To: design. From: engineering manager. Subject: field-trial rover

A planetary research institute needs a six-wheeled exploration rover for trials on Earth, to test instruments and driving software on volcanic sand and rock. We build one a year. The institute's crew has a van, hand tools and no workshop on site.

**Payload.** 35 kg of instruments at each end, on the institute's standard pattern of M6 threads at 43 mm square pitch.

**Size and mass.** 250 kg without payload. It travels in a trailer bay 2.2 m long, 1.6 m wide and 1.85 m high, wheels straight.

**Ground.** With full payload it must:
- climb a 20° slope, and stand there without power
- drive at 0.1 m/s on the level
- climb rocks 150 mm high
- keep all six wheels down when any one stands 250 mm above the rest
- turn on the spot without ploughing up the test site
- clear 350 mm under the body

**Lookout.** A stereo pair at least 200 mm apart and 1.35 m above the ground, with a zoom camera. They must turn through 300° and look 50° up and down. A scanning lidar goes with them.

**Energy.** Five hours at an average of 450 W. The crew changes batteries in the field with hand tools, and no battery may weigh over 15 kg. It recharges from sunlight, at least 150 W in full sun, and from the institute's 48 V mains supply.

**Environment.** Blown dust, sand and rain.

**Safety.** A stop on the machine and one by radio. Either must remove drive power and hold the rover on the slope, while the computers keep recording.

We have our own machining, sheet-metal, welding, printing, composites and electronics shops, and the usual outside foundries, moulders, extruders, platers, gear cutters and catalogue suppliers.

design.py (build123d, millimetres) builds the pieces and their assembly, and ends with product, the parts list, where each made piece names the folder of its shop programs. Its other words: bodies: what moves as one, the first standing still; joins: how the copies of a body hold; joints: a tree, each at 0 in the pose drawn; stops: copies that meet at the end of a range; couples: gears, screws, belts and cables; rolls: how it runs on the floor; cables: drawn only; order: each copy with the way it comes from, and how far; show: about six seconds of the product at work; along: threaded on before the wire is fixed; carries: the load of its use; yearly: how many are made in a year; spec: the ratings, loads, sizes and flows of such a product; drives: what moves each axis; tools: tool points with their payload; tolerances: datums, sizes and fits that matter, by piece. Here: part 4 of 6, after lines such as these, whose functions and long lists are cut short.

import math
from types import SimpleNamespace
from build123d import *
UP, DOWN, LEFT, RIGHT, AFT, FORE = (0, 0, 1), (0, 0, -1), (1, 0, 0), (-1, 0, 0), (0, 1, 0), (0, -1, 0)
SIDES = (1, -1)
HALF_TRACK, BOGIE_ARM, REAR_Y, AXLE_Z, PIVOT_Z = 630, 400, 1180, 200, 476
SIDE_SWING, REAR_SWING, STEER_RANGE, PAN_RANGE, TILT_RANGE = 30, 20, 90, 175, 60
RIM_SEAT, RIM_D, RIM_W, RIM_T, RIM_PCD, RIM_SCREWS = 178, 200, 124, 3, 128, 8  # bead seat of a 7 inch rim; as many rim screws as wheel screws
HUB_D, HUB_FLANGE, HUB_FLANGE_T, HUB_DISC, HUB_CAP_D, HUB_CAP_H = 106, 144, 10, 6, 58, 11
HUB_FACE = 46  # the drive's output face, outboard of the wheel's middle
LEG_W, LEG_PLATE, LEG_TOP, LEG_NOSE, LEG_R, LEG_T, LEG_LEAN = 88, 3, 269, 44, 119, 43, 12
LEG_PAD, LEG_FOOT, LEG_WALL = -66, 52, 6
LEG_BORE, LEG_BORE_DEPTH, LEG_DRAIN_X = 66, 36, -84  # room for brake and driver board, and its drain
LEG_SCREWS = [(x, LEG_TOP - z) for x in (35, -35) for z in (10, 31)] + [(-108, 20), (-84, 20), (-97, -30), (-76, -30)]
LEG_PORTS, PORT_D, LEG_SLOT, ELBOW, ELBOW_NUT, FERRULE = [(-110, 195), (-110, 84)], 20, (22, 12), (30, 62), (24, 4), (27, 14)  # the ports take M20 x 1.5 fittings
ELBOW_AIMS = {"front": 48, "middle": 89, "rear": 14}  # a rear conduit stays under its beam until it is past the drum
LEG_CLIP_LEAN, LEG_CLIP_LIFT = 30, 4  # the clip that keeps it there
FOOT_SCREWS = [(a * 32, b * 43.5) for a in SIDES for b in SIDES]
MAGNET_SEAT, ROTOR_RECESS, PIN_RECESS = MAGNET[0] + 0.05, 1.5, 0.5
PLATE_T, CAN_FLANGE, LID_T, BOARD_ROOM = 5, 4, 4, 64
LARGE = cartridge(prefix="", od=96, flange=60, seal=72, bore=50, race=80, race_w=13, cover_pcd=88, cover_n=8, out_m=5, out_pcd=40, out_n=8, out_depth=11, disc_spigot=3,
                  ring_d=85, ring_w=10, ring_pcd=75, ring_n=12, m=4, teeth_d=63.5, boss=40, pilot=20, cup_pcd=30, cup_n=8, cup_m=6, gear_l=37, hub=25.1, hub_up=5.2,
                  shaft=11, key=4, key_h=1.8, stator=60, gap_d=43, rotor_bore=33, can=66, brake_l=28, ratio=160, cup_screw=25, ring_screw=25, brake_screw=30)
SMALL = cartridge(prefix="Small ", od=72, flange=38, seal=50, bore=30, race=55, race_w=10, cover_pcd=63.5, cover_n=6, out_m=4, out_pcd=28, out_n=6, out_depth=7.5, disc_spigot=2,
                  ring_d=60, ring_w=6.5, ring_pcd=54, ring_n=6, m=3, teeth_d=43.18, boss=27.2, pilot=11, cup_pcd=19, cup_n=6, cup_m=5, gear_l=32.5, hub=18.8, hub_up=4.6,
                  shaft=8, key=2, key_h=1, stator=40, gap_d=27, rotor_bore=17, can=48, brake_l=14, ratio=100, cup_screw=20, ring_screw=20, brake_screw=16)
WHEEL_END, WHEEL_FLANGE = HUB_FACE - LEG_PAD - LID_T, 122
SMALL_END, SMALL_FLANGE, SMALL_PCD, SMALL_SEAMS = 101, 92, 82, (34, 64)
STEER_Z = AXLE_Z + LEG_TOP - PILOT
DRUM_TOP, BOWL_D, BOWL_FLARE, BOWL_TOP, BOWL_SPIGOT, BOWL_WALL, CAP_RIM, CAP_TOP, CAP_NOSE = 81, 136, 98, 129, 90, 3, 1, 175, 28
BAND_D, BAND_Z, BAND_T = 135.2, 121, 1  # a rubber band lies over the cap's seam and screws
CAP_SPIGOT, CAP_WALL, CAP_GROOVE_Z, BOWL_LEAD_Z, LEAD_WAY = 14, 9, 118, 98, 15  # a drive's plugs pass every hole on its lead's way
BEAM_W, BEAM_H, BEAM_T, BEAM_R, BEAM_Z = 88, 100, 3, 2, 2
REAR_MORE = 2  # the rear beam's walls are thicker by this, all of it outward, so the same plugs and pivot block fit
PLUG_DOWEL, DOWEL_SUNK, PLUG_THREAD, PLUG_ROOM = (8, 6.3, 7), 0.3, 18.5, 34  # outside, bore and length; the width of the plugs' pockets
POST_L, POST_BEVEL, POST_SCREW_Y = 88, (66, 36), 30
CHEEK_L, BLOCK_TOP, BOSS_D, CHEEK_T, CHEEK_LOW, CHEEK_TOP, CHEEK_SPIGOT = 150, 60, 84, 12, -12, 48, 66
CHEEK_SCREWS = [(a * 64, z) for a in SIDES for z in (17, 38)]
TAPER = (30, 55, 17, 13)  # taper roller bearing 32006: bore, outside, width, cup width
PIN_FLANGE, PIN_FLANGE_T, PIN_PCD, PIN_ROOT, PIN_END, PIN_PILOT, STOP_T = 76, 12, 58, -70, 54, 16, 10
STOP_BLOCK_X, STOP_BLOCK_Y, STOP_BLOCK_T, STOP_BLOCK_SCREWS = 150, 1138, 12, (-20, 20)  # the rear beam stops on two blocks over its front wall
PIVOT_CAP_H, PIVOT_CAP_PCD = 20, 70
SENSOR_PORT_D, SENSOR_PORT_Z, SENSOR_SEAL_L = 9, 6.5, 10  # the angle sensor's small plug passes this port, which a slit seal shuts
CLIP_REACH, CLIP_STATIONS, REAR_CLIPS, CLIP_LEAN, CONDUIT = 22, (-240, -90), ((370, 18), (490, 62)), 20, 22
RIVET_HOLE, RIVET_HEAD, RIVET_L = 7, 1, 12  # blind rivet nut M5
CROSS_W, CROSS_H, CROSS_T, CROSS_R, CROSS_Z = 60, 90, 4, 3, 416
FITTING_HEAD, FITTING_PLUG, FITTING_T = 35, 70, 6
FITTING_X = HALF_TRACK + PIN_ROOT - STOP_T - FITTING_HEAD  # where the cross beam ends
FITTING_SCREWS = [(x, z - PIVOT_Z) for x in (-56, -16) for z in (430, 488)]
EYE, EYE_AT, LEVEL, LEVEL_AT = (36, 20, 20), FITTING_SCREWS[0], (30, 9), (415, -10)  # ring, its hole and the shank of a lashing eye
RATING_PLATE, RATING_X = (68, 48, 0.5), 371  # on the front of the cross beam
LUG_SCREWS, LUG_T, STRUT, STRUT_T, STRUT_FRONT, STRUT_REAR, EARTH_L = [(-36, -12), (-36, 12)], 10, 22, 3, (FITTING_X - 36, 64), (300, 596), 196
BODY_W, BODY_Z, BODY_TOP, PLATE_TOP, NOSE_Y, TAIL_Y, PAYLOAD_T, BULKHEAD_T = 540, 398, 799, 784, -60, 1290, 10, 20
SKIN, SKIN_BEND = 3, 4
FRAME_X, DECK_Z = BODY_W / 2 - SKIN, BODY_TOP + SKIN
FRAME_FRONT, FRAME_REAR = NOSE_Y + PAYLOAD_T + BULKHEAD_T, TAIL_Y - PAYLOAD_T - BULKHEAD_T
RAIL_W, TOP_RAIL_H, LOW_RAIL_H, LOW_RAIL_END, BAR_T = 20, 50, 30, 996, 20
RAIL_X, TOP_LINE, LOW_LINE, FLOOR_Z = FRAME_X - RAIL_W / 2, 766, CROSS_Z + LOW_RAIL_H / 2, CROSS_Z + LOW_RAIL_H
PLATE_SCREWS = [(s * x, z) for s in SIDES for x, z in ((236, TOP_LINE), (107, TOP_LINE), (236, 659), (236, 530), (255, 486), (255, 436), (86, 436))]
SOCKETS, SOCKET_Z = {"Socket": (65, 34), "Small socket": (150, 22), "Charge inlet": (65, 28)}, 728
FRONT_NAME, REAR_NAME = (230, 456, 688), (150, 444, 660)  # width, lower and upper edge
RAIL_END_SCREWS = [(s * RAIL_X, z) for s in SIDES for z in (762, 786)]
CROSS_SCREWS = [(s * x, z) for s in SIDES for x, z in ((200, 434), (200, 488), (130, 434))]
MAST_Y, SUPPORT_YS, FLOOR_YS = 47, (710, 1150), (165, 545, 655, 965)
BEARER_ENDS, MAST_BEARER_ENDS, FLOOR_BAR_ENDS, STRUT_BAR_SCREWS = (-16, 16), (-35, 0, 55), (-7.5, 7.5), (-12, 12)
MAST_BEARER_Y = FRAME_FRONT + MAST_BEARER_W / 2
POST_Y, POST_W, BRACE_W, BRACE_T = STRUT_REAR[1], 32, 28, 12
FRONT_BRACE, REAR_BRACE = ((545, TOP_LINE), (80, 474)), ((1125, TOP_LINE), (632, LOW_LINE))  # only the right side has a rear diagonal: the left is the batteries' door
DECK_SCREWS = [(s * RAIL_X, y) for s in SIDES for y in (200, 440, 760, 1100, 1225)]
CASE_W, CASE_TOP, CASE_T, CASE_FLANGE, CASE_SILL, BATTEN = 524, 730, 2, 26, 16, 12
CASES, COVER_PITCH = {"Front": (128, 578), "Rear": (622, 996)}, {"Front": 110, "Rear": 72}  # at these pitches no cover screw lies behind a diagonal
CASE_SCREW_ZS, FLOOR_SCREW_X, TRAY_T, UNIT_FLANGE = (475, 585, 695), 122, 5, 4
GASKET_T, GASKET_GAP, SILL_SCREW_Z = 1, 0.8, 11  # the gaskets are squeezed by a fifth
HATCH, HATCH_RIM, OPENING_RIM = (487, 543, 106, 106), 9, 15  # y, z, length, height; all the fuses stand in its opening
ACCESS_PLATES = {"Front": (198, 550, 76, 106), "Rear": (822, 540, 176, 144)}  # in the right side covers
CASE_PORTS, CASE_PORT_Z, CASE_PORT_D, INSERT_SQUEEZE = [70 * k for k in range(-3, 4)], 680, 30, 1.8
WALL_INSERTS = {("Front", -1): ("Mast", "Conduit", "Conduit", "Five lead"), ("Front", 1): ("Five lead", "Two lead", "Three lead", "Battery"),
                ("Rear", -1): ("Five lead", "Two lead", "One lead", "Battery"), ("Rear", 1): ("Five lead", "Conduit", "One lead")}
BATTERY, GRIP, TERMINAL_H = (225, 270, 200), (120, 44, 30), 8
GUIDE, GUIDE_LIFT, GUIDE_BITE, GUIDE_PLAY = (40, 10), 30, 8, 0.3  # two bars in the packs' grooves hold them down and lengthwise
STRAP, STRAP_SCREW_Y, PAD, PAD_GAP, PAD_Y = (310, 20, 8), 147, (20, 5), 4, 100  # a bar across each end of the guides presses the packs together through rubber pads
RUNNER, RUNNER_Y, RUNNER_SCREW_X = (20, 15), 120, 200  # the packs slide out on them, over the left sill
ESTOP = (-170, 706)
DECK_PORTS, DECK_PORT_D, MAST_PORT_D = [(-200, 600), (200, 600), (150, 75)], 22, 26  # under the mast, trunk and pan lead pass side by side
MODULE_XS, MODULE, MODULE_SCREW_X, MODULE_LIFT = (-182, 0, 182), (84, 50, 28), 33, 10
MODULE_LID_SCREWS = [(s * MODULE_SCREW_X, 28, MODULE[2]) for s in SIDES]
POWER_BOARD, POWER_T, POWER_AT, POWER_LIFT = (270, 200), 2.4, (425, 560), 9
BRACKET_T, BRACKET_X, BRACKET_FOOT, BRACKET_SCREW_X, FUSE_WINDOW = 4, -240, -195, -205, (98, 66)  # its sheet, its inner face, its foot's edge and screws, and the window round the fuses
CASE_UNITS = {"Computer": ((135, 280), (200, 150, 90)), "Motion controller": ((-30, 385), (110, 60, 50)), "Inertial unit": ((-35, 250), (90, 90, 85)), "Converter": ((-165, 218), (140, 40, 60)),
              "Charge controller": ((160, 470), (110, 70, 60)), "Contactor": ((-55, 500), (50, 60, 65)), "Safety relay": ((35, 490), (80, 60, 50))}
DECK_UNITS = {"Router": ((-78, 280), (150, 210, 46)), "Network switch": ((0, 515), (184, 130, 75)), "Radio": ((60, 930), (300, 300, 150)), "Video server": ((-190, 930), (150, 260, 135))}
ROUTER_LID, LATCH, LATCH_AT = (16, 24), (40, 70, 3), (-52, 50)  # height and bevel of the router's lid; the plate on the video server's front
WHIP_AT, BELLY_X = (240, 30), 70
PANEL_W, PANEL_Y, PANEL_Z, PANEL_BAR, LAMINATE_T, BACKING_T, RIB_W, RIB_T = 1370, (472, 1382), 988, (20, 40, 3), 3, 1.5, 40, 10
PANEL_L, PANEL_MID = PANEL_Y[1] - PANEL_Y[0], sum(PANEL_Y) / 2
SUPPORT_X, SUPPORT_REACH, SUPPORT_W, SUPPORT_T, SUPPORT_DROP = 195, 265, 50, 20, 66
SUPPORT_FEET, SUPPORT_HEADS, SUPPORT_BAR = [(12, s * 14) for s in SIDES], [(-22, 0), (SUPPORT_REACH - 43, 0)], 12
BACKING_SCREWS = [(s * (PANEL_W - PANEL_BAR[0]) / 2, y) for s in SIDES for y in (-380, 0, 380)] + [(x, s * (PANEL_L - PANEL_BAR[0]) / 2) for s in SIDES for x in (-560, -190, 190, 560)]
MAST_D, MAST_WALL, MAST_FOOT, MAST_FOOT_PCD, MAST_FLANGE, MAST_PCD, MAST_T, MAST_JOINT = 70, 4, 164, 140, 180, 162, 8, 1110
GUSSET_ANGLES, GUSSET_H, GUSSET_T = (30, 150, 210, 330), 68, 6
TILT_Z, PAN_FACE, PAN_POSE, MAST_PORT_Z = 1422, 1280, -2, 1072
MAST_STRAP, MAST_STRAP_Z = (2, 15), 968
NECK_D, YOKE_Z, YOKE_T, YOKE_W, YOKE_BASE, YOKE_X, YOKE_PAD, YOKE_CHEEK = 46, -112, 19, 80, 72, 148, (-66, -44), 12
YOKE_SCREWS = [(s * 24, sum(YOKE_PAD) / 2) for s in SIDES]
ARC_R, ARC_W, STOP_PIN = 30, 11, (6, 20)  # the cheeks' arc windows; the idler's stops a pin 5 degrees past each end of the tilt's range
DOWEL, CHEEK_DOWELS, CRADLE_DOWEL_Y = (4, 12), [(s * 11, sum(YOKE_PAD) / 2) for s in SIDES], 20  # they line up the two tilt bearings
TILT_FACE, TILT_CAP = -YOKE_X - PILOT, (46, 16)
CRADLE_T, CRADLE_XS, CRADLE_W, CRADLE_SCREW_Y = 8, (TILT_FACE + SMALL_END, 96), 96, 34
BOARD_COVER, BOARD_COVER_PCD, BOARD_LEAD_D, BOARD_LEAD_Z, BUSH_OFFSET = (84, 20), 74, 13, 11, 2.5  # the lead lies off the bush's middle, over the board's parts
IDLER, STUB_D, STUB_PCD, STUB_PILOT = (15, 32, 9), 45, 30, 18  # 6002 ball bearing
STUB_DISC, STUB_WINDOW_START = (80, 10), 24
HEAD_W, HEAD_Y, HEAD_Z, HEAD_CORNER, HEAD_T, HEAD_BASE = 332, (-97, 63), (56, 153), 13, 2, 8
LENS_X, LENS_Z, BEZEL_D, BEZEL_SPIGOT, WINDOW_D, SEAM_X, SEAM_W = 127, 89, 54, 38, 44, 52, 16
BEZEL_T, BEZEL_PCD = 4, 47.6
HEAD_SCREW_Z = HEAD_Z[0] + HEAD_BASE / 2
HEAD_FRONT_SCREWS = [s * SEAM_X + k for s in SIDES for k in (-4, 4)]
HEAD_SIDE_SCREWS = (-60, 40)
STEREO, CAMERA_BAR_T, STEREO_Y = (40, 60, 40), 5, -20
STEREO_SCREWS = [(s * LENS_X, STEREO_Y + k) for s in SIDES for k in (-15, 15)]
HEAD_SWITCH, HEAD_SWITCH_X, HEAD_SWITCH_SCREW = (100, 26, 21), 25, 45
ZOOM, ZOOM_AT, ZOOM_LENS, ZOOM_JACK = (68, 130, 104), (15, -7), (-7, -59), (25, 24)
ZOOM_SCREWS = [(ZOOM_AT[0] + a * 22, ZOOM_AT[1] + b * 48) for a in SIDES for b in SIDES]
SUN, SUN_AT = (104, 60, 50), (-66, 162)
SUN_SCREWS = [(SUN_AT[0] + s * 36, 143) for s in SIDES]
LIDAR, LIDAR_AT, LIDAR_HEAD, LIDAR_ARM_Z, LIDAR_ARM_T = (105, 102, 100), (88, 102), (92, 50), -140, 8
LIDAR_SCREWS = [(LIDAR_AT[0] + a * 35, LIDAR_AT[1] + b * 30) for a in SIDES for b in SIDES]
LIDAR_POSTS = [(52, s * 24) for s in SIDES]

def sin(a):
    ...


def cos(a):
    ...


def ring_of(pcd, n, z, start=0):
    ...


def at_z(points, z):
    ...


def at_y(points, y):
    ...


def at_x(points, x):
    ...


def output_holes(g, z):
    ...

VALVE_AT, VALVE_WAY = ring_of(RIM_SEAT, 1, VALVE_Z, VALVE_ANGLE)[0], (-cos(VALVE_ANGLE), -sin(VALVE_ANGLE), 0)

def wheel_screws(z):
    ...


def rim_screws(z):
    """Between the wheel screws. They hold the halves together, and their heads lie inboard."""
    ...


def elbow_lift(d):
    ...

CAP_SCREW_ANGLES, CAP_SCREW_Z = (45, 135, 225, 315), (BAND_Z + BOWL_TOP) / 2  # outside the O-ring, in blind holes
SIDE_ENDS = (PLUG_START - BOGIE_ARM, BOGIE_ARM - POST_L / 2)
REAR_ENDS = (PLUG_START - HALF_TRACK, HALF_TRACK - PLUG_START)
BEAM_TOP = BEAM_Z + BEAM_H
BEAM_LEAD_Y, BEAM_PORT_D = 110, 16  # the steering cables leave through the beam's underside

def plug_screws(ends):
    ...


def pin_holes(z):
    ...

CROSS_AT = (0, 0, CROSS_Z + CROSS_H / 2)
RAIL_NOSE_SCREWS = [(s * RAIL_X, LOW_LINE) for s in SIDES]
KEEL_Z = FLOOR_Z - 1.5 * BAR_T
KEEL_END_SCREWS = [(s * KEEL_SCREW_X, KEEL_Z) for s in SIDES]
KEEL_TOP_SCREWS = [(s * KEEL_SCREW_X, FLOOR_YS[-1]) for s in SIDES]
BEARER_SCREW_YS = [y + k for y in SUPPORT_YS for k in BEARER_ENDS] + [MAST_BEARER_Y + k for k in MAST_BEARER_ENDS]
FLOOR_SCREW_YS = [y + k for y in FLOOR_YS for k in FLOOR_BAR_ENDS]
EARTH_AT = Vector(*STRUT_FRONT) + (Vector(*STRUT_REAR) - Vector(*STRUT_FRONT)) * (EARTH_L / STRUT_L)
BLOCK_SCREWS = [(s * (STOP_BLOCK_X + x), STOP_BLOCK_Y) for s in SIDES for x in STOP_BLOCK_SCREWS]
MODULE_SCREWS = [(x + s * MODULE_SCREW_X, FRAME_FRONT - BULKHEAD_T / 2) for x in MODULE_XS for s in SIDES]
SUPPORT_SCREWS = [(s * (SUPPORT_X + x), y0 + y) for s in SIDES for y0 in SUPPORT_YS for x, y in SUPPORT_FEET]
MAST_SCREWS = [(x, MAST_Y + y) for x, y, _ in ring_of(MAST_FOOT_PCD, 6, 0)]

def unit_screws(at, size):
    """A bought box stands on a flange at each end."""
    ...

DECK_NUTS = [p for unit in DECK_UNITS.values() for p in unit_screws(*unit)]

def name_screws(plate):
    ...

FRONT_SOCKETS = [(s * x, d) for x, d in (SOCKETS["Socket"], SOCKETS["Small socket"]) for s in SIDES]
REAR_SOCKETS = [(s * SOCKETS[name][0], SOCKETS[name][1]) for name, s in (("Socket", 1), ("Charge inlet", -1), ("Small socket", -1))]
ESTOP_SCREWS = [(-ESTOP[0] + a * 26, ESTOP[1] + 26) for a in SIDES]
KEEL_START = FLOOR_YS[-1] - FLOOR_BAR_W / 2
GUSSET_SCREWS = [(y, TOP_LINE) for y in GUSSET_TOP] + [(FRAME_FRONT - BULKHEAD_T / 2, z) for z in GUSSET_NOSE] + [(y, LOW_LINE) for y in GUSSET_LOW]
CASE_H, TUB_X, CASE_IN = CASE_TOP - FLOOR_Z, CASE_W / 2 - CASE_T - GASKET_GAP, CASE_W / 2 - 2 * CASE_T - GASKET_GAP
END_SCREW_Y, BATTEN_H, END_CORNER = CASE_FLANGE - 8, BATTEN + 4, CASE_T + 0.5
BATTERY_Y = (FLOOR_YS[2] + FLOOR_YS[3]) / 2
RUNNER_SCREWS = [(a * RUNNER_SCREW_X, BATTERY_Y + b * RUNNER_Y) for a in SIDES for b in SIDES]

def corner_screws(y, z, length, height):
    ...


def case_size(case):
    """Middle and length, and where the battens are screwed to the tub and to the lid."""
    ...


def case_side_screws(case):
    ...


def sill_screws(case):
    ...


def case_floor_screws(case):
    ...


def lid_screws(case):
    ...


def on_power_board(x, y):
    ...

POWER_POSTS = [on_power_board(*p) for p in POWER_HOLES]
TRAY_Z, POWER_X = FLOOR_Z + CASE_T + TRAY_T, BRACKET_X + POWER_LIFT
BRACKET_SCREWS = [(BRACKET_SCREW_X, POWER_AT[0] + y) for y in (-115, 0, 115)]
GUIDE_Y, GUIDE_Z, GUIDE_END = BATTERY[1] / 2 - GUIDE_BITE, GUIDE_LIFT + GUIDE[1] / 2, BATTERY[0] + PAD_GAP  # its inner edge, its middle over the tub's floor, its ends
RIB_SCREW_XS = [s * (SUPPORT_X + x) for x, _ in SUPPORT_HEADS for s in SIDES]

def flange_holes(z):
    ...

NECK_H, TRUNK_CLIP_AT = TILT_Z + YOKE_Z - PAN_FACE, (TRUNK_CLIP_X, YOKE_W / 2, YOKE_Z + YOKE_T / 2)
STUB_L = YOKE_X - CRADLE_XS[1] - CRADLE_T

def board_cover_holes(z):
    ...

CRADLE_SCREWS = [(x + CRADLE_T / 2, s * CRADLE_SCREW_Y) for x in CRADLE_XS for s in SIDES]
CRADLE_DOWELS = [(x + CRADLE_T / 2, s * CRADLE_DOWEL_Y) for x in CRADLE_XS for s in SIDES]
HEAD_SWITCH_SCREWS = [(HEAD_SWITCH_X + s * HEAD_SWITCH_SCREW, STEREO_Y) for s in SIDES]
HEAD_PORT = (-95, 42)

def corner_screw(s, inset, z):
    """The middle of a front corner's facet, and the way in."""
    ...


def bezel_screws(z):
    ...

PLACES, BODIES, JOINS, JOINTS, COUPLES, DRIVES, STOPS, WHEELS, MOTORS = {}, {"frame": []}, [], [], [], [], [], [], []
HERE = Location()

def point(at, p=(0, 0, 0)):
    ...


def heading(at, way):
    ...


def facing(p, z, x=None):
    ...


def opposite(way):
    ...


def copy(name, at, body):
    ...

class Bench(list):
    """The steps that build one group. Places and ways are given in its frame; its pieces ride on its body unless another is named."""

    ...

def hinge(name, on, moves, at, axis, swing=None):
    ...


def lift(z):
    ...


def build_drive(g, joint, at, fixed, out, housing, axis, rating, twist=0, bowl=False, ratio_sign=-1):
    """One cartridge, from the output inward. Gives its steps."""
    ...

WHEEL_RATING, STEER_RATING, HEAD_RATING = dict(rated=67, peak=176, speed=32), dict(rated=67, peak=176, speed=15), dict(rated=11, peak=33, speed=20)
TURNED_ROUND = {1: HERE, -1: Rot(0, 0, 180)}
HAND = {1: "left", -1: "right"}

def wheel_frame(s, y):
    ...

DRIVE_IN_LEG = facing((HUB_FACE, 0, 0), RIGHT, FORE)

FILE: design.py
def elbow_place(k, face, station):
    """face: -1 or 1, the side of the leg on which the conduit runs."""
    (x, z), aim = LEG_PORTS[k], 90 if k else ELBOW_AIMS[station]
    return facing((x, face * LEG_W / 2, z), (0, face, 0), (cos(aim), 0, sin(aim)))


def leg_clip(face):
    return facing(at_y(LEG_SCREWS, face * LEG_W / 2)[0], (0, face, 0), (sin(LEG_CLIP_LEAN), 0, -cos(LEG_CLIP_LEAN)))


def build_port_plate(body, at, face, station):
    plate, way = Bench(body, at), (0, face, 0)
    plate.put("Leg port plate", Pos(0, face * (LEG_W - LEG_PLATE) / 2, 0))
    for k, fitting in enumerate(("Conduit elbow", "Lead elbow")):
        plate.put(fitting, elbow_place(k, face, station), way, 40)
        plate.put("Elbow nut", elbow_place(k, face, station) * lift(-LEG_PLATE - ELBOW_NUT[1]), opposite(way), 20)
    mouth = elbow_place(0, face, station) * facing((ELBOW[1], 0, elbow_lift(ELBOW[0])), LEFT)
    plate.put("Elbow ferrule", mouth, heading(mouth, UP), 20)
    return plate


def build_leg(bench, name, s, y, body, face):
    """A leg under its steering output or post, then its drive."""
    at, station = wheel_frame(s, y), name.split()[0]
    leg, clipped = Bench(body, at), station == "rear"
    leg.put("Leg")
    leg.put("Drain plug", facing((LEG_DRAIN_X, 0, -LEG_FOOT), DOWN), DOWN, 10)
    leg.group(name + " port plate", build_port_plate(body, at, face, station), (0, face, 0))
    leg.screws("Button", 5, 10, at_y(LEG_SCREWS[clipped:], face * LEG_W / 2), (0, -face, 0))
    if clipped:
        leg.put("Clip spacer", leg_clip(face), (0, face, 0), 20)
        leg.put("Conduit clip", leg_clip(face) * lift(LEG_CLIP_LIFT), (0, face, 0), 40)
        leg.screws("Button", 5, 16, [(0, 0, LEG_CLIP_LIFT + 3)], DOWN, leg_clip(face))
    leg.put("Leg cover", Pos(0, -face * (LEG_W - LEG_PLATE) / 2, 0), (0, -face, 0))
    leg.screws("Button", 5, 10, at_y(LEG_SCREWS, -face * LEG_W / 2), (0, face, 0))
    leg.put("Slot plug", facing(at_y(LEG_PORTS, -face * (LEG_W - LEG_PLATE) / 2)[0], (0, -face, 0), LEFT), (0, -face, 0), 20)
    bench.group(name + " leg", leg, DOWN, 30)
    bench.screws("Cap", LARGE.out_m, 50, output_holes(LARGE, LEG_TOP - LEG_T), UP, at, body)
    joint, place = name + " wheel", at * DRIVE_IN_LEG
    drive = build_drive(LARGE, joint, place, body, joint, "Wheel housing", LEFT, WHEEL_RATING)
    drive.put("Housing lid", lift(WHEEL_END))
    bench.group(joint + " drive", drive, (s, 0, 0), 250)
    bench.screws("Cap", 6, 20, at_z(FOOT_SCREWS, WHEEL_END - 8), UP, place, body)
    hinge(joint, body, joint, point(at), LEFT)
    WHEELS.append([joint, place])


def build_wheel(bench, joint, place):
    out = heading(place, DOWN)
    bench.put("Wheel hub", place, out, body=joint)
    bench.screws("Cap", LARGE.out_m, 16, output_holes(LARGE, -HUB_DISC), UP, place, joint)
    bench.put("Hub cap", place * facing((0, 0, -HUB_DISC), DOWN), out, body=joint)
    bench.screws("Countersunk", 5, 16, [(0, 0, -HUB_DISC - HUB_CAP_H)], UP, place, joint)
    wheel = Bench(joint, place * lift(HUB_FACE))
    tyre, outward = wheel.put("Tyre"), Rot(180, 0, 0)
    inner, half = wheel.put("Rim half"), Bench(joint, wheel.at * outward)
    outer = half.put("Valve rim half")
    JOINS.extend([outer, nut, "press"] for nut in half.several("Rim nut", [Pos(p) for p in rim_screws(RIM_T)], UP, 10))
    wheel.group(joint + " outer rim", half, DOWN)
    wheel.screws("Button", 6, 12, rim_screws(RIM_T), DOWN)
    JOINS.extend([tyre, rim, "press"] for rim in (inner, outer))  # the air in the tube seats the beads
    stem = outward * facing(VALVE_AT, VALVE_WAY, UP)
    JOINS.append([outer, wheel.put("Tyre valve", stem, heading(stem, UP), 20), "press"])  # the valve is part of the tube, which is not drawn
    bench.group(joint + " tyre", wheel, out, 250)
    bench.screws("Button", 6, 16, wheel_screws(HUB_FACE - RIM_T), UP, place, joint)
    return [joint, tyre]


def drum_frame(s, y):
    return Pos(s * HALF_TRACK, y, STEER_Z) * Rot(0, 0, 90 * s * (y > 0))


def build_corner(bench, name, s, y, face):
    """A steering drum plugged into its beam, with the leg under it."""
    joint, at = name + " steering", drum_frame(s, y)
    drum = build_drive(LARGE, joint, at, bench.body, name + " leg", "Steering housing", UP, STEER_RATING, bowl=True)
    cap = Bench(bench.body, at)
    crown = cap.put("Steering cap")
    cap.put("Cap seal", lift(CAP_GROOVE_Z), DOWN, 30)
    drum.group(joint + " cap", cap)
    for a in CAP_SCREW_ANGLES:
        drum.screws("Countersunk", 3, 8, [(BAND_D / 2 * cos(a), BAND_D / 2 * sin(a), CAP_SCREW_Z)], (-cos(a), -sin(a), 0))
    JOINS.append([crown, drum.put("Drum band", lift(BAND_Z), travel=60), "press"])
    bench.group(joint + " drum", drum, heading(at, FORE), 100)
    hinge(joint, bench.body, name + " leg", point(at), UP, (-STEER_RANGE, STEER_RANGE))
    build_leg(bench, name, s, y, name + " leg", face)


ALONG_PIN = facing((0, 0, 0), LEFT, AFT)


def build_bogie(name, beam, beam_at, at, leads, swing, inner_cheek, outer_cheek="Pivot cheek"):
    """A beam with its pivot block and bearings; at: the pivot, with +x away from the pin's flange. Gives its steps, its beam and its inner cheek."""
    bench, out = Bench(name), heading(at, LEFT)
    hinge(name, "frame", name, point(at), [abs(v) for v in out], (-swing, swing))
    tube = bench.put(beam, beam_at)
    bench.several("Beam grommet", [beam_at * facing((0, s * BEAM_LEAD_Y, BEAM_Z + BEAM_T / 2), DOWN) for s in leads], DOWN, 20)
    block = bench.put("Pivot block", at, DOWN)
    for s in SIDES:
        side, way = at * TURNED_ROUND[s], heading(at, (s, 0, 0))
        cup, _ = bench.unit([("Taper cup", name), ("Taper cone", "frame")], side * ALONG_PIN * lift(BEAM_W / 2 - BEAM_T - TAPER[2]), way, 60)
        JOINS.append([block, cup, "press"])
        kind = outer_cheek if s > 0 else inner_cheek
        cheek = bench.put(kind, side * Pos(BEAM_W / 2, 0, 0), way)
        bench.screws(*(("Cap", 6, 30) if kind == "Stop cheek" else ("Button", 6, 25)), at_x(CHEEK_SCREWS, BEAM_W / 2 + CHEEK_T), RIGHT, side)
        if s < 0:
            JOINS.append([cheek, bench.put("Small lip seal", side * ALONG_PIN * lift(BEAM_W / 2 + CHEEK_T - 1) * Rot(180, 0, 0), way, 30), "press"])
    return bench, tube, cheek


def screw_plugs(bench, beam, beam_at, ends, more=0):
    for s in SIDES:
        seats = [beam_at * facing(p, (s, 0, 0)) for p in at_x(plug_screws(ends), s * (BEAM_W / 2 - DOWEL_SUNK - PLUG_DOWEL[2]))]
        JOINS.extend([beam, dowel, "press"] for dowel in bench.several("Plug dowel", seats, heading(beam_at, (s, 0, 0)), 10))
        bench.screws("Button", 6, 20, at_x(plug_screws(ends), s * (BEAM_W / 2 + more)), (-s, 0, 0), beam_at)


def hang_bogie(bench, name, bogie, at, seat, lead=0):
    """Gives the plate under the pin's flange."""
    at, out = at * ALONG_PIN, heading(at, LEFT)
    plate = bench.put(seat, at * lift(PIN_ROOT - STOP_T), out)
    pin = bench.put("Pivot pin", at, out)
    bench.screws("Cap", 6, 30, pin_holes(PIN_ROOT + PIN_FLANGE_T - 6.5), DOWN, at)
    JOINS.append([pin, bench.put("Encoder magnet", at * lift(PIN_END - PIN_RECESS), out), "glue"])
    bench.group(name, bogie, out, 300)
    bench.put("Slotted nut", at * lift(BEAM_W / 2 - BEAM_T), out, 40)
    cap = Bench(name, at * lift(BEAM_W / 2 + CHEEK_T) * Rot(0, 0, lead))
    shell, outward = cap.put("Pivot cap"), facing((0, SENSOR_SEAL_L + 0.5 - BOSS_D / 2, SENSOR_PORT_Z), FORE)
    JOINS.extend([[shell, cap.put("Angle sensor", lift(PIVOT_CAP_H - 19), DOWN), "glue"], [shell, cap.put("Sensor seal", outward, FORE, 20), "press"]])
    bench.group(name + " cap", cap, out, 40)
    bench.screws("Countersunk", 4, 25, ring_of(PIVOT_CAP_PCD, 4, BEAM_W / 2 + CHEEK_T + PIVOT_CAP_H, 45), DOWN, at, name)
    return plate


def side_clip(s, y):
    return Pos(s * HALF_TRACK, y, PIVOT_Z + BEAM_TOP) * TURNED_ROUND[-s]


def rear_clip(s, k):
    x, z = REAR_CLIPS[k]
    return facing((s * x, REAR_Y - BEAM_W / 2 - REAR_MORE, PIVOT_Z + z), FORE, (s * -sin(CLIP_LEAN), 0, cos(CLIP_LEAN)))


def fit_clip(bench, beam, at):
    JOINS.append([beam, bench.put("Rivet nut", at, heading(at, UP), 20), "crimp"])  # set with its tool
    bench.put("Conduit clip", at * lift(RIVET_HEAD), heading(at, UP), 40)
    bench.screws("Button", 5, 16, [(0, 0, RIVET_HEAD + 3)], DOWN, at)


def build_side_bogie(bench, s):
    name, beam_at = HAND[s] + " bogie", Pos(s * HALF_TRACK, 0, PIVOT_Z)
    at = beam_at * TURNED_ROUND[s]
    bogie, beam, cheek = build_bogie(name, "Side beam", beam_at, at, (1,), SIDE_SWING, "Stop cheek")
    build_corner(bogie, "front " + HAND[s], s, -BOGIE_ARM, -s)
    bogie.put("Middle post", Pos(s * HALF_TRACK, BOGIE_ARM, STEER_Z), AFT)
    screw_plugs(bogie, beam, beam_at, SIDE_ENDS)
    bogie.screws("Countersunk", 4, 12, [(0, SIDE_ENDS[1] - POST_SCREW_Y, BEAM_TOP)], DOWN, beam_at)
    build_leg(bogie, "middle " + HAND[s], s, BOGIE_ARM, name, -s)
    for y in CLIP_STATIONS:
        fit_clip(bogie, beam, side_clip(s, y))
    plate = hang_bogie(bench, name, bogie, at, "Side stop plate")
    STOPS.extend({"joint": name, "at": k * SIDE_SWING, "between": [cheek, plate]} for k in SIDES)


REAR_PIVOT = Pos(0, REAR_Y, PIVOT_Z) * Rot(0, 0, -90)


def build_tail():
    """The rear bulkhead with its bogie."""
    tail, name = Bench("frame"), "rear bogie"
    tail.put("Rear bulkhead", Pos(0, FRAME_REAR + BULKHEAD_T, BODY_Z) * TURNED_ROUND[-1])
    bogie, beam, _ = build_bogie(name, "Rear beam", REAR_PIVOT, REAR_PIVOT, SIDES, REAR_SWING, "Seal cheek", "Rear pivot cheek")
    for s in SIDES:
        build_corner(bogie, "rear " + HAND[s], s, REAR_Y, s)
    screw_plugs(bogie, beam, REAR_PIVOT, REAR_ENDS, REAR_MORE)
    for s in SIDES:
        for clip in (rear_clip(s, 0), rear_clip(s, 1)):  # the thick wall has threads of its own
            bogie.put("Conduit clip", clip, heading(clip, UP), 40)
            bogie.screws("Button", 5, 10, [(0, 0, 3)], DOWN, clip)
    hang_bogie(tail, name, bogie, REAR_PIVOT, "Pivot shim", lead=90)
    STOPS.extend({"joint": name, "at": -s * REAR_SWING, "between": [beam, f"Stop block-{k}"]} for k, s in enumerate(SIDES, 1))
    return tail


def build_floor(bench):
    beam = bench.put("Cross beam", Pos(CROSS_AT))
    JOINS.append([beam, bench.put("Spirit level", Pos(*LEVEL_AT, CROSS_Z + CROSS_H), travel=20), "glue"])
    JOINS.append([beam, bench.put("Rating plate", Pos(RATING_X, -CROSS_W / 2, CROSS_AT[2]), FORE, 20), "glue"])
    for s in SIDES:
        at = Pos(s * FITTING_X, 0, PIVOT_Z) * TURNED_ROUND[s]
        bench.put("Pivot fitting", at, (s, 0, 0))
        for k in SIDES:
            bench.put("Fitting plate", at * Pos(0, k * (CROSS_W + FITTING_T) / 2, 0), (0, k * s, 0))
            bench.screws("Button", 8, 20, at_y([p for p in FITTING_SCREWS if k == s or p != EYE_AT], k * (CROSS_W / 2 + FITTING_T)), (0, -k, 0), at)
        bench.put("Lashing eye", at * facing(at_y([EYE_AT], -s * (CROSS_W / 2 + FITTING_T))[0], (0, -s, 0), LEFT), FORE, EYE[2] + 2)
        lug = Pos(s * STRUT_FRONT[0], 0, CROSS_Z)
        bench.put("Strut lug", lug, DOWN)
        bench.screws("Cap", 6, 25, [(0, y, -LUG_T) for _, y in LUG_SCREWS], UP, lug)
        bench.put(HAND[s].title() + " low rail", Pos(s * RAIL_X, CROSS_W / 2, LOW_LINE), AFT)
    bench.screws("Cap", 8, 20, at_y(RAIL_NOSE_SCREWS, CROSS_W / 2 - CROSS_T), AFT)
    bench.put("Front bulkhead", Pos(0, FRAME_FRONT - BULKHEAD_T, BODY_Z), FORE)
    bench.screws("Cap", 8, 20, at_y(CROSS_SCREWS, CROSS_T - CROSS_W / 2), FORE)
    bench.several("Floor bar", [Pos(0, y, FLOOR_Z) for y in FLOOR_YS])
    for s in SIDES:
        bench.screws("Countersunk", 6, 35, [(s * FRAME_X, y, FLOOR_Z - BAR_T / 2) for y in FLOOR_SCREW_YS], (-s, 0, 0))
    bench.put("Keel", Pos(0, KEEL_START, KEEL_Z), DOWN)
    bench.screws("Cap", 8, 35, at_z(KEEL_TOP_SCREWS, KEEL_Z - BAR_T / 2), UP)
    bench.put("Strut bar", Pos(0, POST_Y, CROSS_Z), DOWN)
    bench.screws("Cap", 6, 30, [(s * RAIL_X, POST_Y + k, CROSS_Z - BAR_T) for s in SIDES for k in STRUT_BAR_SCREWS], UP)
    bench.several("Belly camera", [Pos(s * BELLY_X, FLOOR_YS[0], FLOOR_Z - BAR_T) for s in SIDES], DOWN, 60)


BATTERY_Z = FLOOR_Z + CASE_T + RUNNER[1]


def fit_units(bench, units, z, screw):
    for name, (at, size) in units.items():
        bench.put(name, Pos(*at, z), travel=300)
        bench.screws("Button", 4, screw, at_z(unit_screws(at, size), z + UNIT_FLANGE), DOWN)


def build_cover(case, s, at):
    """A side cover; those on the right carry the hatch and the access plates."""
    cover, face = Bench("frame"), -CASE_W / 2
    sheet = cover.put({("Front", -1): "Hatch cover", ("Rear", -1): "Right rear cover"}.get((case, s), case + " cover"), at)
    if s < 0:
        plate = ACCESS_PLATES[case]
        nuts = corner_screws(*plate) + corner_screws(*HATCH) * (case == "Front")
        JOINS.extend([sheet, nut, "press"] for nut in cover.several("Hatch nut", [facing(p, LEFT) for p in at_x(nuts, face + CASE_T)], LEFT, 10))
        cover.put(case + " access plate", Pos(face, *plate[:2]), RIGHT, 40)
        cover.screws("Button", 3, 8, at_x(corner_screws(*plate), face - CASE_T), LEFT)
    return cover


def fit_cover(bench, case, s, at=HERE):
    bench.put(case + " gasket", at * Pos(s * (TUB_X + GASKET_GAP / 2), 0, 0), (s, 0, 0), 20)
    bench.group(f"{case.lower()} {HAND[s]} cover", build_cover(case, s, bench.at * at * Pos(s * (TUB_X + GASKET_GAP), 0, 0) * TURNED_ROUND[s]), (s, 0, 0), 40)
    bench.screws("Button", 3, 10, at_x(case_side_screws(case) + sill_screws(case), s * CASE_W / 2), (-s, 0, 0), at)


GUIDES_AT = Pos(0, BATTERY_Y, FLOOR_Z + CASE_T + GUIDE_Z)


def fit_strap(bench, s):
    at = GUIDES_AT * facing((s * GUIDE_END, 0, 0), (s, 0, 0), AFT)
    strap = Bench("frame", at)
    bar = strap.put("Battery strap")
    JOINS.extend([bar, pad, "glue"] for pad in strap.several("Battery pad", [Pos(k * PAD_Y, 0, -PAD[1]) for k in SIDES], DOWN, 10))
    bench.group(HAND[s] + " battery strap", strap, (s, 0, 0), 200)
    bench.screws("Cap", 5, 20, [(k * STRAP_SCREW_Y, 0, STRAP[2]) for k in SIDES], DOWN, at)


def fit_batteries(bench):
    """The packs go into the finished rover from the left, where no diagonal crosses the case, and come out the same way."""
    for s in (-1, 1):
        bench.put("Battery", Pos(s * BATTERY[0] / 2, BATTERY_Y, BATTERY_Z), LEFT, 700)
    fit_strap(bench, 1)
    fit_cover(bench, "Rear", 1, Pos(0, case_size("Rear")[0], FLOOR_Z))

def build_case(bench, case):
    """End walls, lid and access plates are bedded in sealant; what is opened in use has a gasket."""
    mid, length, *_ = case_size(case)
    box = Bench("frame", Pos(0, mid, FLOOR_Z))
    sheet = box.put(case + " tub")
    for s in SIDES:
        JOINS.extend([sheet, nut, "press"] for nut in box.several("Hatch nut", [facing(p, (-s, 0, 0)) for p in at_x(sill_screws(case), s * CASE_IN)], (-s, 0, 0), 10))
    if case == "Rear":
        box.several("Battery runner", [Pos(0, BATTERY_Y - mid + k * RUNNER_Y, CASE_T) for k in SIDES], travel=300)
        box.screws("Button", 4, 12, [(x, y - mid, 0) for x, y in RUNNER_SCREWS], UP)
    walls = box.several("Case end", [TURNED_ROUND[k] * Pos(0, -length / 2, CASE_T) for k in SIDES], travel=300)
    for k, wall in zip(SIDES, walls[::-1]):
        for kind, x in zip(WALL_INSERTS[case, k], CASE_PORTS[3:]):
            inserts = box.several(kind + " insert", [facing((p, k * (length - SKIN) / 2, CASE_PORT_Z - FLOOR_Z), (0, k, 0), (-k, 0, 0)) for p in sorted({x, -x})], (0, k, 0), 20)
            JOINS.extend([wall, insert, "press"] for insert in inserts)
    box.several(case + " batten", [Pos(s * (CASE_IN - BATTEN / 2), 0, CASE_H - BATTEN_H / 2) for s in SIDES])
    for s in SIDES if case == "Front" else (-1,):  # the rear case's left side stays open for the packs
        fit_cover(box, case, s)
    bench.group(case.lower() + " case", box, travel=400)
    if case == "Front":
        bench.put("Hatch gasket", Pos(-(CASE_W + GASKET_GAP) / 2, *HATCH[:2]), RIGHT, 20)
        bench.put("Hatch", Pos(-CASE_W / 2 - GASKET_GAP, *HATCH[:2]), RIGHT, 40)
        bench.screws("Countersunk", 3, 16, at_x(corner_screws(*HATCH), -CASE_W / 2 - GASKET_GAP - 8), LEFT)
        tray = Bench("frame")
        tray.put("Equipment tray", Pos(0, mid, FLOOR_Z + CASE_T))
        fit_units(tray, CASE_UNITS, TRAY_Z, 8)
        power = Bench("frame")
        power.put("Board bracket", Pos(0, POWER_AT[0], TRAY_Z))
        power.several("Board post", [facing(p, LEFT) for p in at_x(POWER_POSTS, BRACKET_X)], LEFT, 20)
        power.put("Power board", facing((POWER_X, *POWER_AT), LEFT, AFT), LEFT, 20)
        power.screws("Cap", 3, 16, at_x(POWER_POSTS, POWER_X + POWER_T), RIGHT)
        tray.group("power board", power)
        tray.screws("Button", 4, 8, at_z(BRACKET_SCREWS, TRAY_Z + BRACKET_T), DOWN)
        bench.group("electronics", tray, travel=350)
        bench.screws("Cap", 6, 20, at_z(case_floor_screws(case), CASE_T + TRAY_T), DOWN, box.at)
    else:
        bench.several("Guide spacer", [box.at * Pos(*p, CASE_T) for p in case_floor_screws(case)], travel=350)
        guides = Bench("frame")
        guides.several("Battery guide", [GUIDES_AT * TURNED_ROUND[s] * Pos(0, GUIDE_Y, 0) for s in SIDES])
        fit_strap(guides, -1)
        bench.group("battery guides", guides, travel=350)
        bench.screws("Cap", 6, 60, at_z(case_floor_screws(case), CASE_T + GUIDE_LIFT + GUIDE[1]), DOWN, box.at)
        places = [facing((s * CASE_PORTS[-1], CASES[case][1], CASE_PORT_Z), AFT, LEFT) for s in SIDES]
        for name, way in (("Isolator", FORE), ("Isolator nut", AFT), ("Isolator key", AFT)):
            bench.several(name, places, way, 30)
    bench.put(case + " lid", Pos(0, mid, CASE_TOP))
    bench.screws("Button", 3, 8, at_z(lid_screws(case), CASE_H + CASE_T), DOWN, box.at)


def build_top():
    top = Bench("frame")
    top.put("Mast bearer", Pos(0, MAST_BEARER_Y, BODY_TOP))
    for s in SIDES:
        top.put(HAND[s].title() + " top rail", Pos(s * RAIL_X, FRAME_FRONT, BODY_TOP - TOP_RAIL_H / 2), (s, 0, 0))
    top.several("Deck bearer", [Pos(0, y, BODY_TOP) for y in SUPPORT_YS])
    for s in SIDES:
        top.screws("Countersunk", 6, 35, [(s * FRAME_X, y, BODY_TOP - BAR_T / 2) for y in BEARER_SCREW_YS], (-s, 0, 0))
    top.several("Stop block", [Pos(s * STOP_BLOCK_X, STOP_BLOCK_Y, BODY_TOP - BAR_T) * TURNED_ROUND[s] for s in SIDES], DOWN)
    top.screws("Countersunk", 6, 30, at_z(BLOCK_SCREWS, BODY_TOP), DOWN)
    deck = Bench("frame")
    sheet = deck.put("Deck", lift(BODY_TOP))
    JOINS.extend([sheet, nut, "press"] for nut in deck.several("Deck nut", [facing(p, DOWN) for p in at_z(DECK_NUTS, BODY_TOP)], DOWN, 10))
    top.group("deck", deck)
    top.screws("Button", 5, 12, at_z(DECK_SCREWS, DECK_Z), DOWN)
    top.several("Deck grommet", [Pos(*p, DECK_Z - SKIN / 2) for p in DECK_PORTS], UP, 20)
    top.put("Mast foot grommet", Pos(0, MAST_Y, DECK_Z - SKIN / 2), UP, 20)
    fit_units(top, DECK_UNITS, DECK_Z, 10)
    (x, y), (_, length, _) = DECK_UNITS["Video server"]
    top.put("Server latch", facing((x + LATCH_AT[0], y - length / 2, DECK_Z + LATCH_AT[1]), FORE, LEFT), FORE, 20)
    top.several("Panel support", [Pos(s * SUPPORT_X, y, DECK_Z) * TURNED_ROUND[s] for s in SIDES for y in SUPPORT_YS])
    top.screws("Cap", 6, 35, at_z(SUPPORT_SCREWS, BODY_TOP - BAR_T), UP)
    return top


def close_sides(bench):
    for s in SIDES:
        way = (s, 0, 0)
        bench.put("Nose gusset", Pos(s * (FRAME_X + SKIN / 2), 0, CROSS_Z), way, 100)
        bench.screws("Button", 5, 12, at_x(GUSSET_SCREWS, s * BODY_W / 2), opposite(way))
        bars = {"Side post": ((POST_Y, TOP_LINE), (POST_Y, LOW_LINE)), "Front diagonal": FRONT_BRACE, **({"Rear diagonal": REAR_BRACE} if s < 0 else {})}
        ends = [p for pair in bars.values() for p in pair]
        bench.several("Packer", [facing((s * FRAME_X, *p), way) for p in ends if p != FRONT_BRACE[1]], way, 10)
        for name, (a, b) in bars.items():
            bench.put(name, facing((s * BODY_W / 2, *a), way, (0, b[0] - a[0], b[1] - a[1])), UP if name == "Side post" else way, 3)
        bench.screws("Button", 6, 25, at_x(ends, s * (BODY_W / 2 + BRACE_T)), opposite(way))
        bench.put("Lock nut", facing((s * FRAME_X, *FRONT_BRACE[1]), opposite(way)), opposite(way), 30)
        bench.sidelong(DOWN)
        (x0, y0), (x1, y1) = STRUT_FRONT, STRUT_REAR
        bench.put("Strut", facing((s * x0, y0, CROSS_Z), UP, (s * (x1 - x0), y1 - y0, 0)))
        bench.screws("Button", 8, 35, [(s * x, y, CROSS_Z + STRUT) for x, y in (STRUT_FRONT, STRUT_REAR)], DOWN)
    bench.screws("Button", 6, 30, [(EARTH_AT.X, EARTH_AT.Y, CROSS_Z + STRUT)], DOWN)
    bench.put("Lock nut", facing((EARTH_AT.X, EARTH_AT.Y, CROSS_Z), DOWN), DOWN, 20)  # it clamps the earthing strap's lug, which is not drawn


def build_end_plate(bench, end, at, name, sockets):
    """at: the middle of the plate's outer face at floor level, +y toward the body."""
    plate = Bench("frame", at)
    plate.put(end + " plate", lift(BODY_Z))
    plate.put(end + " name plate", lift(name[1]), FORE)
    plate.screws("Button", 4, 10, at_y(name_screws(name), -2), AFT)
    for x, d in sockets:
        kind = next(k for k, size in SOCKETS.items() if size[1] == d)
        plate.put(kind, facing((x, 0, SOCKET_Z), FORE, LEFT), FORE)
        plate.put(kind + " nut", facing((x, PAYLOAD_T, SOCKET_Z), AFT), AFT)
    if end == "Rear":
        stop = facing((-ESTOP[0], 0, ESTOP[1]), FORE, LEFT)
        plate.put("Stop base", stop, FORE)
        plate.screws("Cap", 4, 12, at_y(ESTOP_SCREWS, -4), AFT)
        plate.put("Stop lid", stop * lift(34), FORE)
        plate.put("Stop button", stop * lift(66), FORE)
    bench.group(end.lower() + " plate", plate, heading(at, FORE))
    bench.screws("Countersunk", 6, 25, at_y(PLATE_SCREWS, 0), AFT, at)


def build_panel(bench):
    panel, w = Bench("frame", Pos(0, PANEL_MID, PANEL_Z)), PANEL_BAR[0]
    front = panel.put("Panel long bar", Pos(0, (w - PANEL_L) / 2, 0))
    sides = panel.several("Panel short bar", [Pos(s * (PANEL_W - w) / 2, 0, 0) * Rot(0, 0, 90 * s) for s in SIDES])
    rear = panel.put("Panel long bar", Pos(0, (PANEL_L - w) / 2, 0) * TURNED_ROUND[-1])
    ribs = panel.several("Panel rib", [Pos(0, y - PANEL_MID, 0) for y in SUPPORT_YS])
    JOINS.extend([a, b, "weld"] for a in sides for b in (front, rear, *ribs))  # TIG
    panel.put("Panel backing", way=DOWN)
    panel.screws("Button", 3, 6, at_z(BACKING_SCREWS, -BACKING_T), UP)
    laminate = panel.put("Solar laminate", lift(PANEL_BAR[1]))
    JOINS.extend([laminate, bar, "glue"] for bar in (front, rear, *sides))  # silicone
    bench.group("panel", panel)
    for xs in (RIB_SCREW_XS[:2], RIB_SCREW_XS[2:]):  # all from below, so the panel lifts off whole
        bench.screws("Cap", 6, 25, [(x, y, PANEL_Z - BACKING_T - SUPPORT_BAR) for x in xs for y in SUPPORT_YS], UP)
        bench.sidelong(*[FORE, AFT] * 2)


HEAD_AT = Pos(0, MAST_Y, TILT_Z) * Rot(0, 0, PAN_POSE)
PAN_TURN = -90  # the encoder's reader looks aft
PAN_AT = Pos(0, MAST_Y, PAN_FACE) * Rot(180, 0, 0) * Rot(0, 0, PAN_TURN)
TILT_AT = HEAD_AT * facing((TILT_FACE, 0, 0), LEFT, AFT)
TRUNK_CLIP = facing(TRUNK_CLIP_AT, AFT, RIGHT)


def weld_gussets(bench, name, d, z, turn, onto):
    ribs = [bench.put(name, Rot(0, 0, a) * Pos(d / 2, 0, z) * turn, (cos(a), sin(a), 0)) for a in GUSSET_ANGLES]
    JOINS.extend([rib, other, "weld"] for rib in ribs for other in onto)  # TIG


def build_mast(bench):
    axis = Pos(0, MAST_Y, 0)
    mast = Bench("frame", axis)
    foot, tube, flange = mast.put("Mast foot", lift(DECK_Z)), mast.put("Mast tube", lift(DECK_Z + MAST_T)), mast.put("Mast flange", lift(MAST_JOINT - MAST_T))
    weld_gussets(mast, "Foot gusset", MAST_D, DECK_Z + MAST_T, HERE, (foot, tube))
    weld_gussets(mast, "Flange gusset", MAST_D, MAST_JOINT - MAST_T, Rot(180, 0, 0), (flange, tube))
    mast.put("Mast grommet", facing(((MAST_WALL + 1 - MAST_D) / 2, 0, MAST_PORT_Z), RIGHT), RIGHT, 20)
    strap = copy("Mast strap", axis * lift(MAST_STRAP_Z), "frame")
    mast.append({"put": [strap], "in_place": "wound"})
    JOINS.append([tube, strap, "tie"])
    bench.group("mast", mast)
    bench.screws("Countersunk", 8, 25, at_z(MAST_SCREWS, DECK_Z + MAST_T), DOWN)
    bench.sidelong(*ring_of(2, len(MAST_SCREWS), 0), travel=90)
    upper = Bench("frame", axis)
    plate, tube_2 = upper.put("Mast flange", lift(MAST_JOINT)), upper.put("Pan socket", lift(MAST_JOINT + MAST_T))
    weld_gussets(upper, "Socket gusset", SMALL_FLANGE, MAST_JOINT + MAST_T, HERE, (plate, tube_2))
    JOINS.extend([[foot, tube, "weld"], [flange, tube, "weld"], [plate, tube_2, "weld"]])
    bench.group("mast head", upper)
    bench.screws("Cap", 6, 25, flange_holes(MAST_JOINT + MAST_T), DOWN, axis)
    bench.several("Lock nut", [axis * facing(p, DOWN) for p in flange_holes(MAST_JOINT - MAST_T)], DOWN, 20)
    bench.sidelong(*ring_of(2, len(flange_holes(0)), 0))
    bench.group("pan drive", build_drive(SMALL, "pan", PAN_AT, "frame", "yoke", "Small housing", UP, HEAD_RATING, twist=-PAN_POSE - PAN_TURN))
    bench.screws("Cap", 4, 12, ring_of(SMALL_PCD, 4, SMALL_END - 6, 45), UP, PAN_AT)
    hinge("pan", "frame", "yoke", point(PAN_AT), UP, (-PAN_RANGE - PAN_POSE, PAN_RANGE - PAN_POSE))


def build_hood():
    hood = Bench("head", HEAD_AT)
    wall, back = hood.put("Head wall", lift(HEAD_Z[0])), hood.put("Head back", Pos(0, HEAD_Y[1], HEAD_Z[0]), AFT)
    roof = hood.put("Head roof", lift(HEAD_Z[1] - HEAD_T))
    JOINS.extend([[wall, back, "weld"], [wall, roof, "weld"], [back, roof, "weld"]])  # TIG, dressed flush
    for s in SIDES:
        at = facing((s * LENS_X, HEAD_Y[0], LENS_Z), FORE, LEFT)
        bezel = hood.put("Lens bezel", at, FORE)
        JOINS.extend([[wall, bezel, "glue"], [bezel, hood.put("Window", at * lift(1), FORE), "glue"]])
        hood.screws("Cap", 2, 6, bezel_screws(BEZEL_T), DOWN, at)
    hood.put("Sun sensor", Pos(SUN_AT[0], HEAD_Y[1], SUN_AT[1]), AFT)
    hood.screws("Button", 4, 10, at_y(SUN_SCREWS, HEAD_Y[1] - HEAD_T), AFT)
    return hood


def build_head():
    head, deck = Bench("head", HEAD_AT), HEAD_Z[0] + HEAD_BASE
    head.put("Head base", lift(HEAD_Z[0]))
    head.put("Head grommet", facing((*HEAD_PORT, HEAD_SCREW_Z), DOWN), DOWN, 20)
    drive_side, idler_side = (facing((x, 0, 0), LEFT, AFT) for x in CRADLE_XS)
    for name, side, dowels in (("Drive cradle", drive_side, CRADLE_DOWELS[:2]), ("Idler cradle", idler_side, CRADLE_DOWELS[2:])):
        cradle = head.put(name, side, DOWN)
        JOINS.extend([cradle, dowel, "press"] for dowel in head.several("Dowel", [Pos(*p, HEAD_Z[0] - DOWEL[1] / 2) for p in dowels], UP, 20))
    head.screws("Cap", 4, 16, at_z(CRADLE_SCREWS, deck), DOWN)
    head.put("Camera bar", Pos(0, STEREO_Y, deck))
    head.several("Stereo camera", [Pos(s * LENS_X, STEREO_Y, deck + CAMERA_BAR_T) for s in SIDES])
    head.screws("Cap", 4, 20, at_z(STEREO_SCREWS, HEAD_Z[0]), UP)
    head.put("Head switch", Pos(HEAD_SWITCH_X, STEREO_Y, deck + CAMERA_BAR_T))
    head.screws("Cap", 3, 25, at_z(HEAD_SWITCH_SCREWS, deck + CAMERA_BAR_T + HEAD_SWITCH[2]), DOWN)
    idler = Bench("head", HEAD_AT * idler_side * lift(CRADLE_T))
    stub, pin = idler.put("Idler stub"), idler.put("Stop pin", Pos(0, ARC_R, STUB_L - 2 - STUB_DISC[1]), travel=30)
    _, ring = idler.unit([("Idler outer ring", "yoke"), ("Idler inner ring", "head")], lift(STUB_L), UP, 30)
    JOINS.extend([[stub, pin, "glue"], [stub, ring, "press"]])  # retaining compound
    head.group("idler", idler, LEFT)
    head.screws("Cap", 5, 16, ring_of(STUB_PCD, 4, 0, 45), UP, idler_side)
    axis = heading(HEAD_AT, LEFT)
    head.group("tilt drive", build_drive(SMALL, "tilt", TILT_AT, "head", "yoke", "Small housing", axis, HEAD_RATING, ratio_sign=1), RIGHT)
    head.screws("Cap", 4, 12, ring_of(SMALL_PCD, 4, -6, 45), UP, drive_side)
    cover = Bench("head", HEAD_AT * drive_side * lift(CRADLE_T))
    JOINS.append([cover.put("Board cover"), cover.put("Lead bush", facing((BOARD_ROOM / 2 - 1, 0, BOARD_LEAD_Z), LEFT, UP), LEFT, 20), "press"])
    head.group("board cover", cover, LEFT, 20)
    head.sidelong(DOWN)
    head.screws("Countersunk", 3, 25, board_cover_holes(CRADLE_T + BOARD_COVER[1]), DOWN, drive_side)
    head.put("Zoom camera", Pos(*ZOOM_AT, HEAD_Z[0]), DOWN)
    head.screws("Cap", 4, 16, at_z(ZOOM_SCREWS, deck), DOWN)
    head.group("hood", build_hood())
    head.several("Seam strip", [Pos(s * SEAM_X, HEAD_Y[0], HEAD_Z[0]) for s in SIDES], FORE)
    head.screws("Button", 3, 10, [(x, HEAD_Y[0] - HEAD_T, HEAD_SCREW_Z) for x in HEAD_FRONT_SCREWS], AFT)
    for s in SIDES:
        head.screws("Button", 3, 8, [(s * HEAD_W / 2, y, HEAD_SCREW_Z) for y in HEAD_SIDE_SCREWS], (-s, 0, 0))
        head.screws("Button", 3, 8, *corner_screw(s, 0, HEAD_SCREW_Z))
    hinge("tilt", "yoke", "head", point(HEAD_AT), axis, (-TILT_RANGE, TILT_RANGE))
    return head


def build_yoke(bench):
    yoke = Bench("yoke", HEAD_AT)
    fork = yoke.put("Yoke")
    for s in SIDES:
        JOINS.extend([fork, dowel, "press"] for dowel in yoke.several("Dowel", [facing(p, (s, 0, 0)) for p in at_x(CHEEK_DOWELS, s * (YOKE_X - DOWEL[1] / 2))], (s, 0, 0), 20))
    yoke.put("Trunk clip", TRUNK_CLIP, AFT, 40)
    yoke.screws("Button", 5, 10, [(0, 0, 3)], DOWN, TRUNK_CLIP)
    yoke.several("Lidar post", [Pos(*p, LIDAR_ARM_Z + LIDAR_ARM_T) for p in LIDAR_POSTS], DOWN)
    yoke.put("Lidar arm", lift(LIDAR_ARM_Z), DOWN)
    yoke.screws("Button", 6, 40, at_z(LIDAR_POSTS, LIDAR_ARM_Z), UP)
    yoke.put("Lidar body", Pos(*LIDAR_AT, LIDAR_ARM_Z), DOWN)
    yoke.put("Lidar hood", facing((LIDAR_AT[0] + LIDAR[0] / 2, LIDAR_AT[1], LIDAR_ARM_Z - LIDAR[2] / 2), LEFT), LEFT)
    yoke.screws("Button", 5, 16, at_z(LIDAR_SCREWS, LIDAR_ARM_Z + LIDAR_ARM_T), DOWN)
    bench.put("Pan neck", HEAD_AT * lift(PAN_FACE - TILT_Z), body="yoke")
    bench.group("yoke", yoke)
    bench.screws("Cap", SMALL.out_m, 55, output_holes(SMALL, YOKE_Z + YOKE_T), DOWN, HEAD_AT, "yoke")
    drive, idler = (HEAD_AT * facing((s * YOKE_X, 0, 0), (s, 0, 0), (0, s, 0)) for s in (-1, 1))
    bench.put("Drive cheek", drive, heading(drive, UP), body="yoke")
    bench.screws("Countersunk", 6, 20, at_z(YOKE_SCREWS, YOKE_CHEEK), DOWN, drive, "yoke")
    bench.group("head", build_head(), heading(idler, UP), 12)
    bench.sidelong(UP)
    bench.screws("Cap", SMALL.out_m, 16, output_holes(SMALL, YOKE_CHEEK), DOWN, drive, "yoke")
    bench.put("Tilt cap", drive * lift(YOKE_CHEEK), heading(drive, UP), body="yoke")
    bench.screws("Countersunk", 6, 25, [(0, 0, YOKE_CHEEK + TILT_CAP[1])], DOWN, drive, "yoke")
    bench.put("Idler cheek", idler, heading(idler, UP), body="yoke")
    bench.screws("Countersunk", 6, 20, at_z(YOKE_SCREWS, YOKE_CHEEK), DOWN, idler, "yoke")


ORDER = Bench("frame")
build_floor(ORDER)
for case_name in CASES:
    build_case(ORDER, case_name)
ORDER.group("top frame", build_top())
ORDER.screws("Countersunk", 8, 35, at_y(RAIL_END_SCREWS, FRAME_FRONT - BULKHEAD_T), AFT)
ORDER.group("tail", build_tail(), AFT, 400)
ORDER.screws("Countersunk", 8, 35, at_y(RAIL_END_SCREWS + KEEL_END_SCREWS, FRAME_REAR + BULKHEAD_T), FORE)
close_sides(ORDER)
build_end_plate(ORDER, "Front", Pos(0, NOSE_Y, 0), FRONT_NAME, FRONT_SOCKETS)
build_end_plate(ORDER, "Rear", Pos(0, TAIL_Y, 0) * TURNED_ROUND[-1], REAR_NAME, REAR_SOCKETS)
for side_sign in SIDES:
    build_side_bogie(ORDER, side_sign)
ROLLING = [build_wheel(ORDER, *wheel) for wheel in WHEELS]
build_mast(ORDER)
build_yoke(ORDER)
ORDER.several("Sensor post", [Pos(*p, DECK_Z) for p in MODULE_SCREWS])
ORDER.several("Range sensor", [Pos(x, MODULE_SCREWS[0][1], DECK_Z + MODULE_LIFT) for x in MODULE_XS], FORE)
ORDER.screws("Cap", 4, 50, at_z(MODULE_SCREWS, DECK_Z + MODULE_LIFT + MODULE[2]), DOWN)
ORDER.screws("Cap", 4, 12, [(x + dx, MODULE_SCREWS[0][1] + dy, DECK_Z + MODULE_LIFT + z) for x in MODULE_XS for dx, dy, z in MODULE_LID_SCREWS], DOWN)
ORDER.put("Whip antenna", Pos(*WHIP_AT, DECK_Z) * Rot(0, 0, -12))
build_panel(ORDER)
fit_batteries(ORDER)


# ---------------------------------------------------------------- harness
# A conduit or the trunk is drawn as one cable, at whose ends its leads begin; plugs, lugs and ties are left off
DRIVE_ROW, SERVICE_ROW = (-115.5, 21, 78), (-34, 14, -82)  # the power board's two rows of plugs: first place, pitch and height
DRIVE_PLUGS = ["pan", "tilt", *[f"{station} {hand} {axis}" for station in ("front", "middle", "rear") for hand in HAND.values() for axis in ("wheel", "steering")[:1 + (station != "middle")]]]
SERVICE_PLUGS = ["stop", "rear sensor", "left sensor", "right sensor", "inertial", "motion", "deck", "computer", "converter", "rear payload", "left payload", "right payload"]
MAIN_PLUGS = {"can": (-100, 20), "minus": (-105, -35), "plus": (-75, -35), "to contactor": (-45, -35), "from contactor": (-4, -10), "coil": (-80, -68)}
POWER_PLUGS = {**MAIN_PLUGS, **{name: (x + k * pitch, y) for names, (x, pitch, y) in ((DRIVE_PLUGS, DRIVE_ROW), (SERVICE_PLUGS, SERVICE_ROW)) for k, name in enumerate(names)}}
LEAD, THIN, HEAVY, BEND = 6, 4, 8, 3.3  # cable diameters; bend radius in diameters
NOSE_WALL, MID_WALL, TAIL_WALL, PORT_Z, LOOM_Z = CASES["Front"][0], CASES["Front"][1], CASES["Rear"][1], CASE_PORT_Z, 600
INNER_PORT, MIDDLE_PORT, OUTER_PORT = CASE_PORTS[4:]
UNDER_RAIL, CONDUIT_END, OVER_DRUM, TRUNK_END = CROSS_Z - 18, 15, STEER_Z + CAP_TOP + 24, HEAD_Z[0] + HEAD_BASE + 6
CABLES = []


def pin(body, p, way, at=HERE):
    return [[body, point(at, p), heading(at, Vector(way).normalized())]]


def run(body, corners, d, at=HERE):
    """Straights from corner to corner, joined by bends."""
    corners = [Vector(p) for p in corners]
    ways = [(b - a).normalized() for a, b in zip(corners, corners[1:])]
    through = pin(body, corners[0], ways[0], at)
    for p, a, b in zip(corners[1:], ways, ways[1:]):
        reach = BEND * d * math.tan(math.radians(a.get_angle(b)) / 2)
        through += (pin(body, p - a * reach, a, at) + pin(body, p + b * reach, b, at)) * (reach > 0.1)
    return through + pin(body, corners[-1], ways[-1], at)


def back(through):
    return [[body, p, [-v for v in way]] for body, p, way in through[::-1]]


def cable(d, *runs, finish="black rubber"):
    """Between one run and the next the cable hangs free, with slack."""
    points = [p for through in runs for p in through]
    CABLES.append({"d": d, "finish": finish, "through": [p for k, p in enumerate(points) if not k or math.dist(p[1], points[k - 1][1]) > 1]})


def plug(name, out=0, shift=0):
    x, y = POWER_PLUGS[name]
    return (POWER_X + POWER_T + out, *on_power_board(x + shift, y))
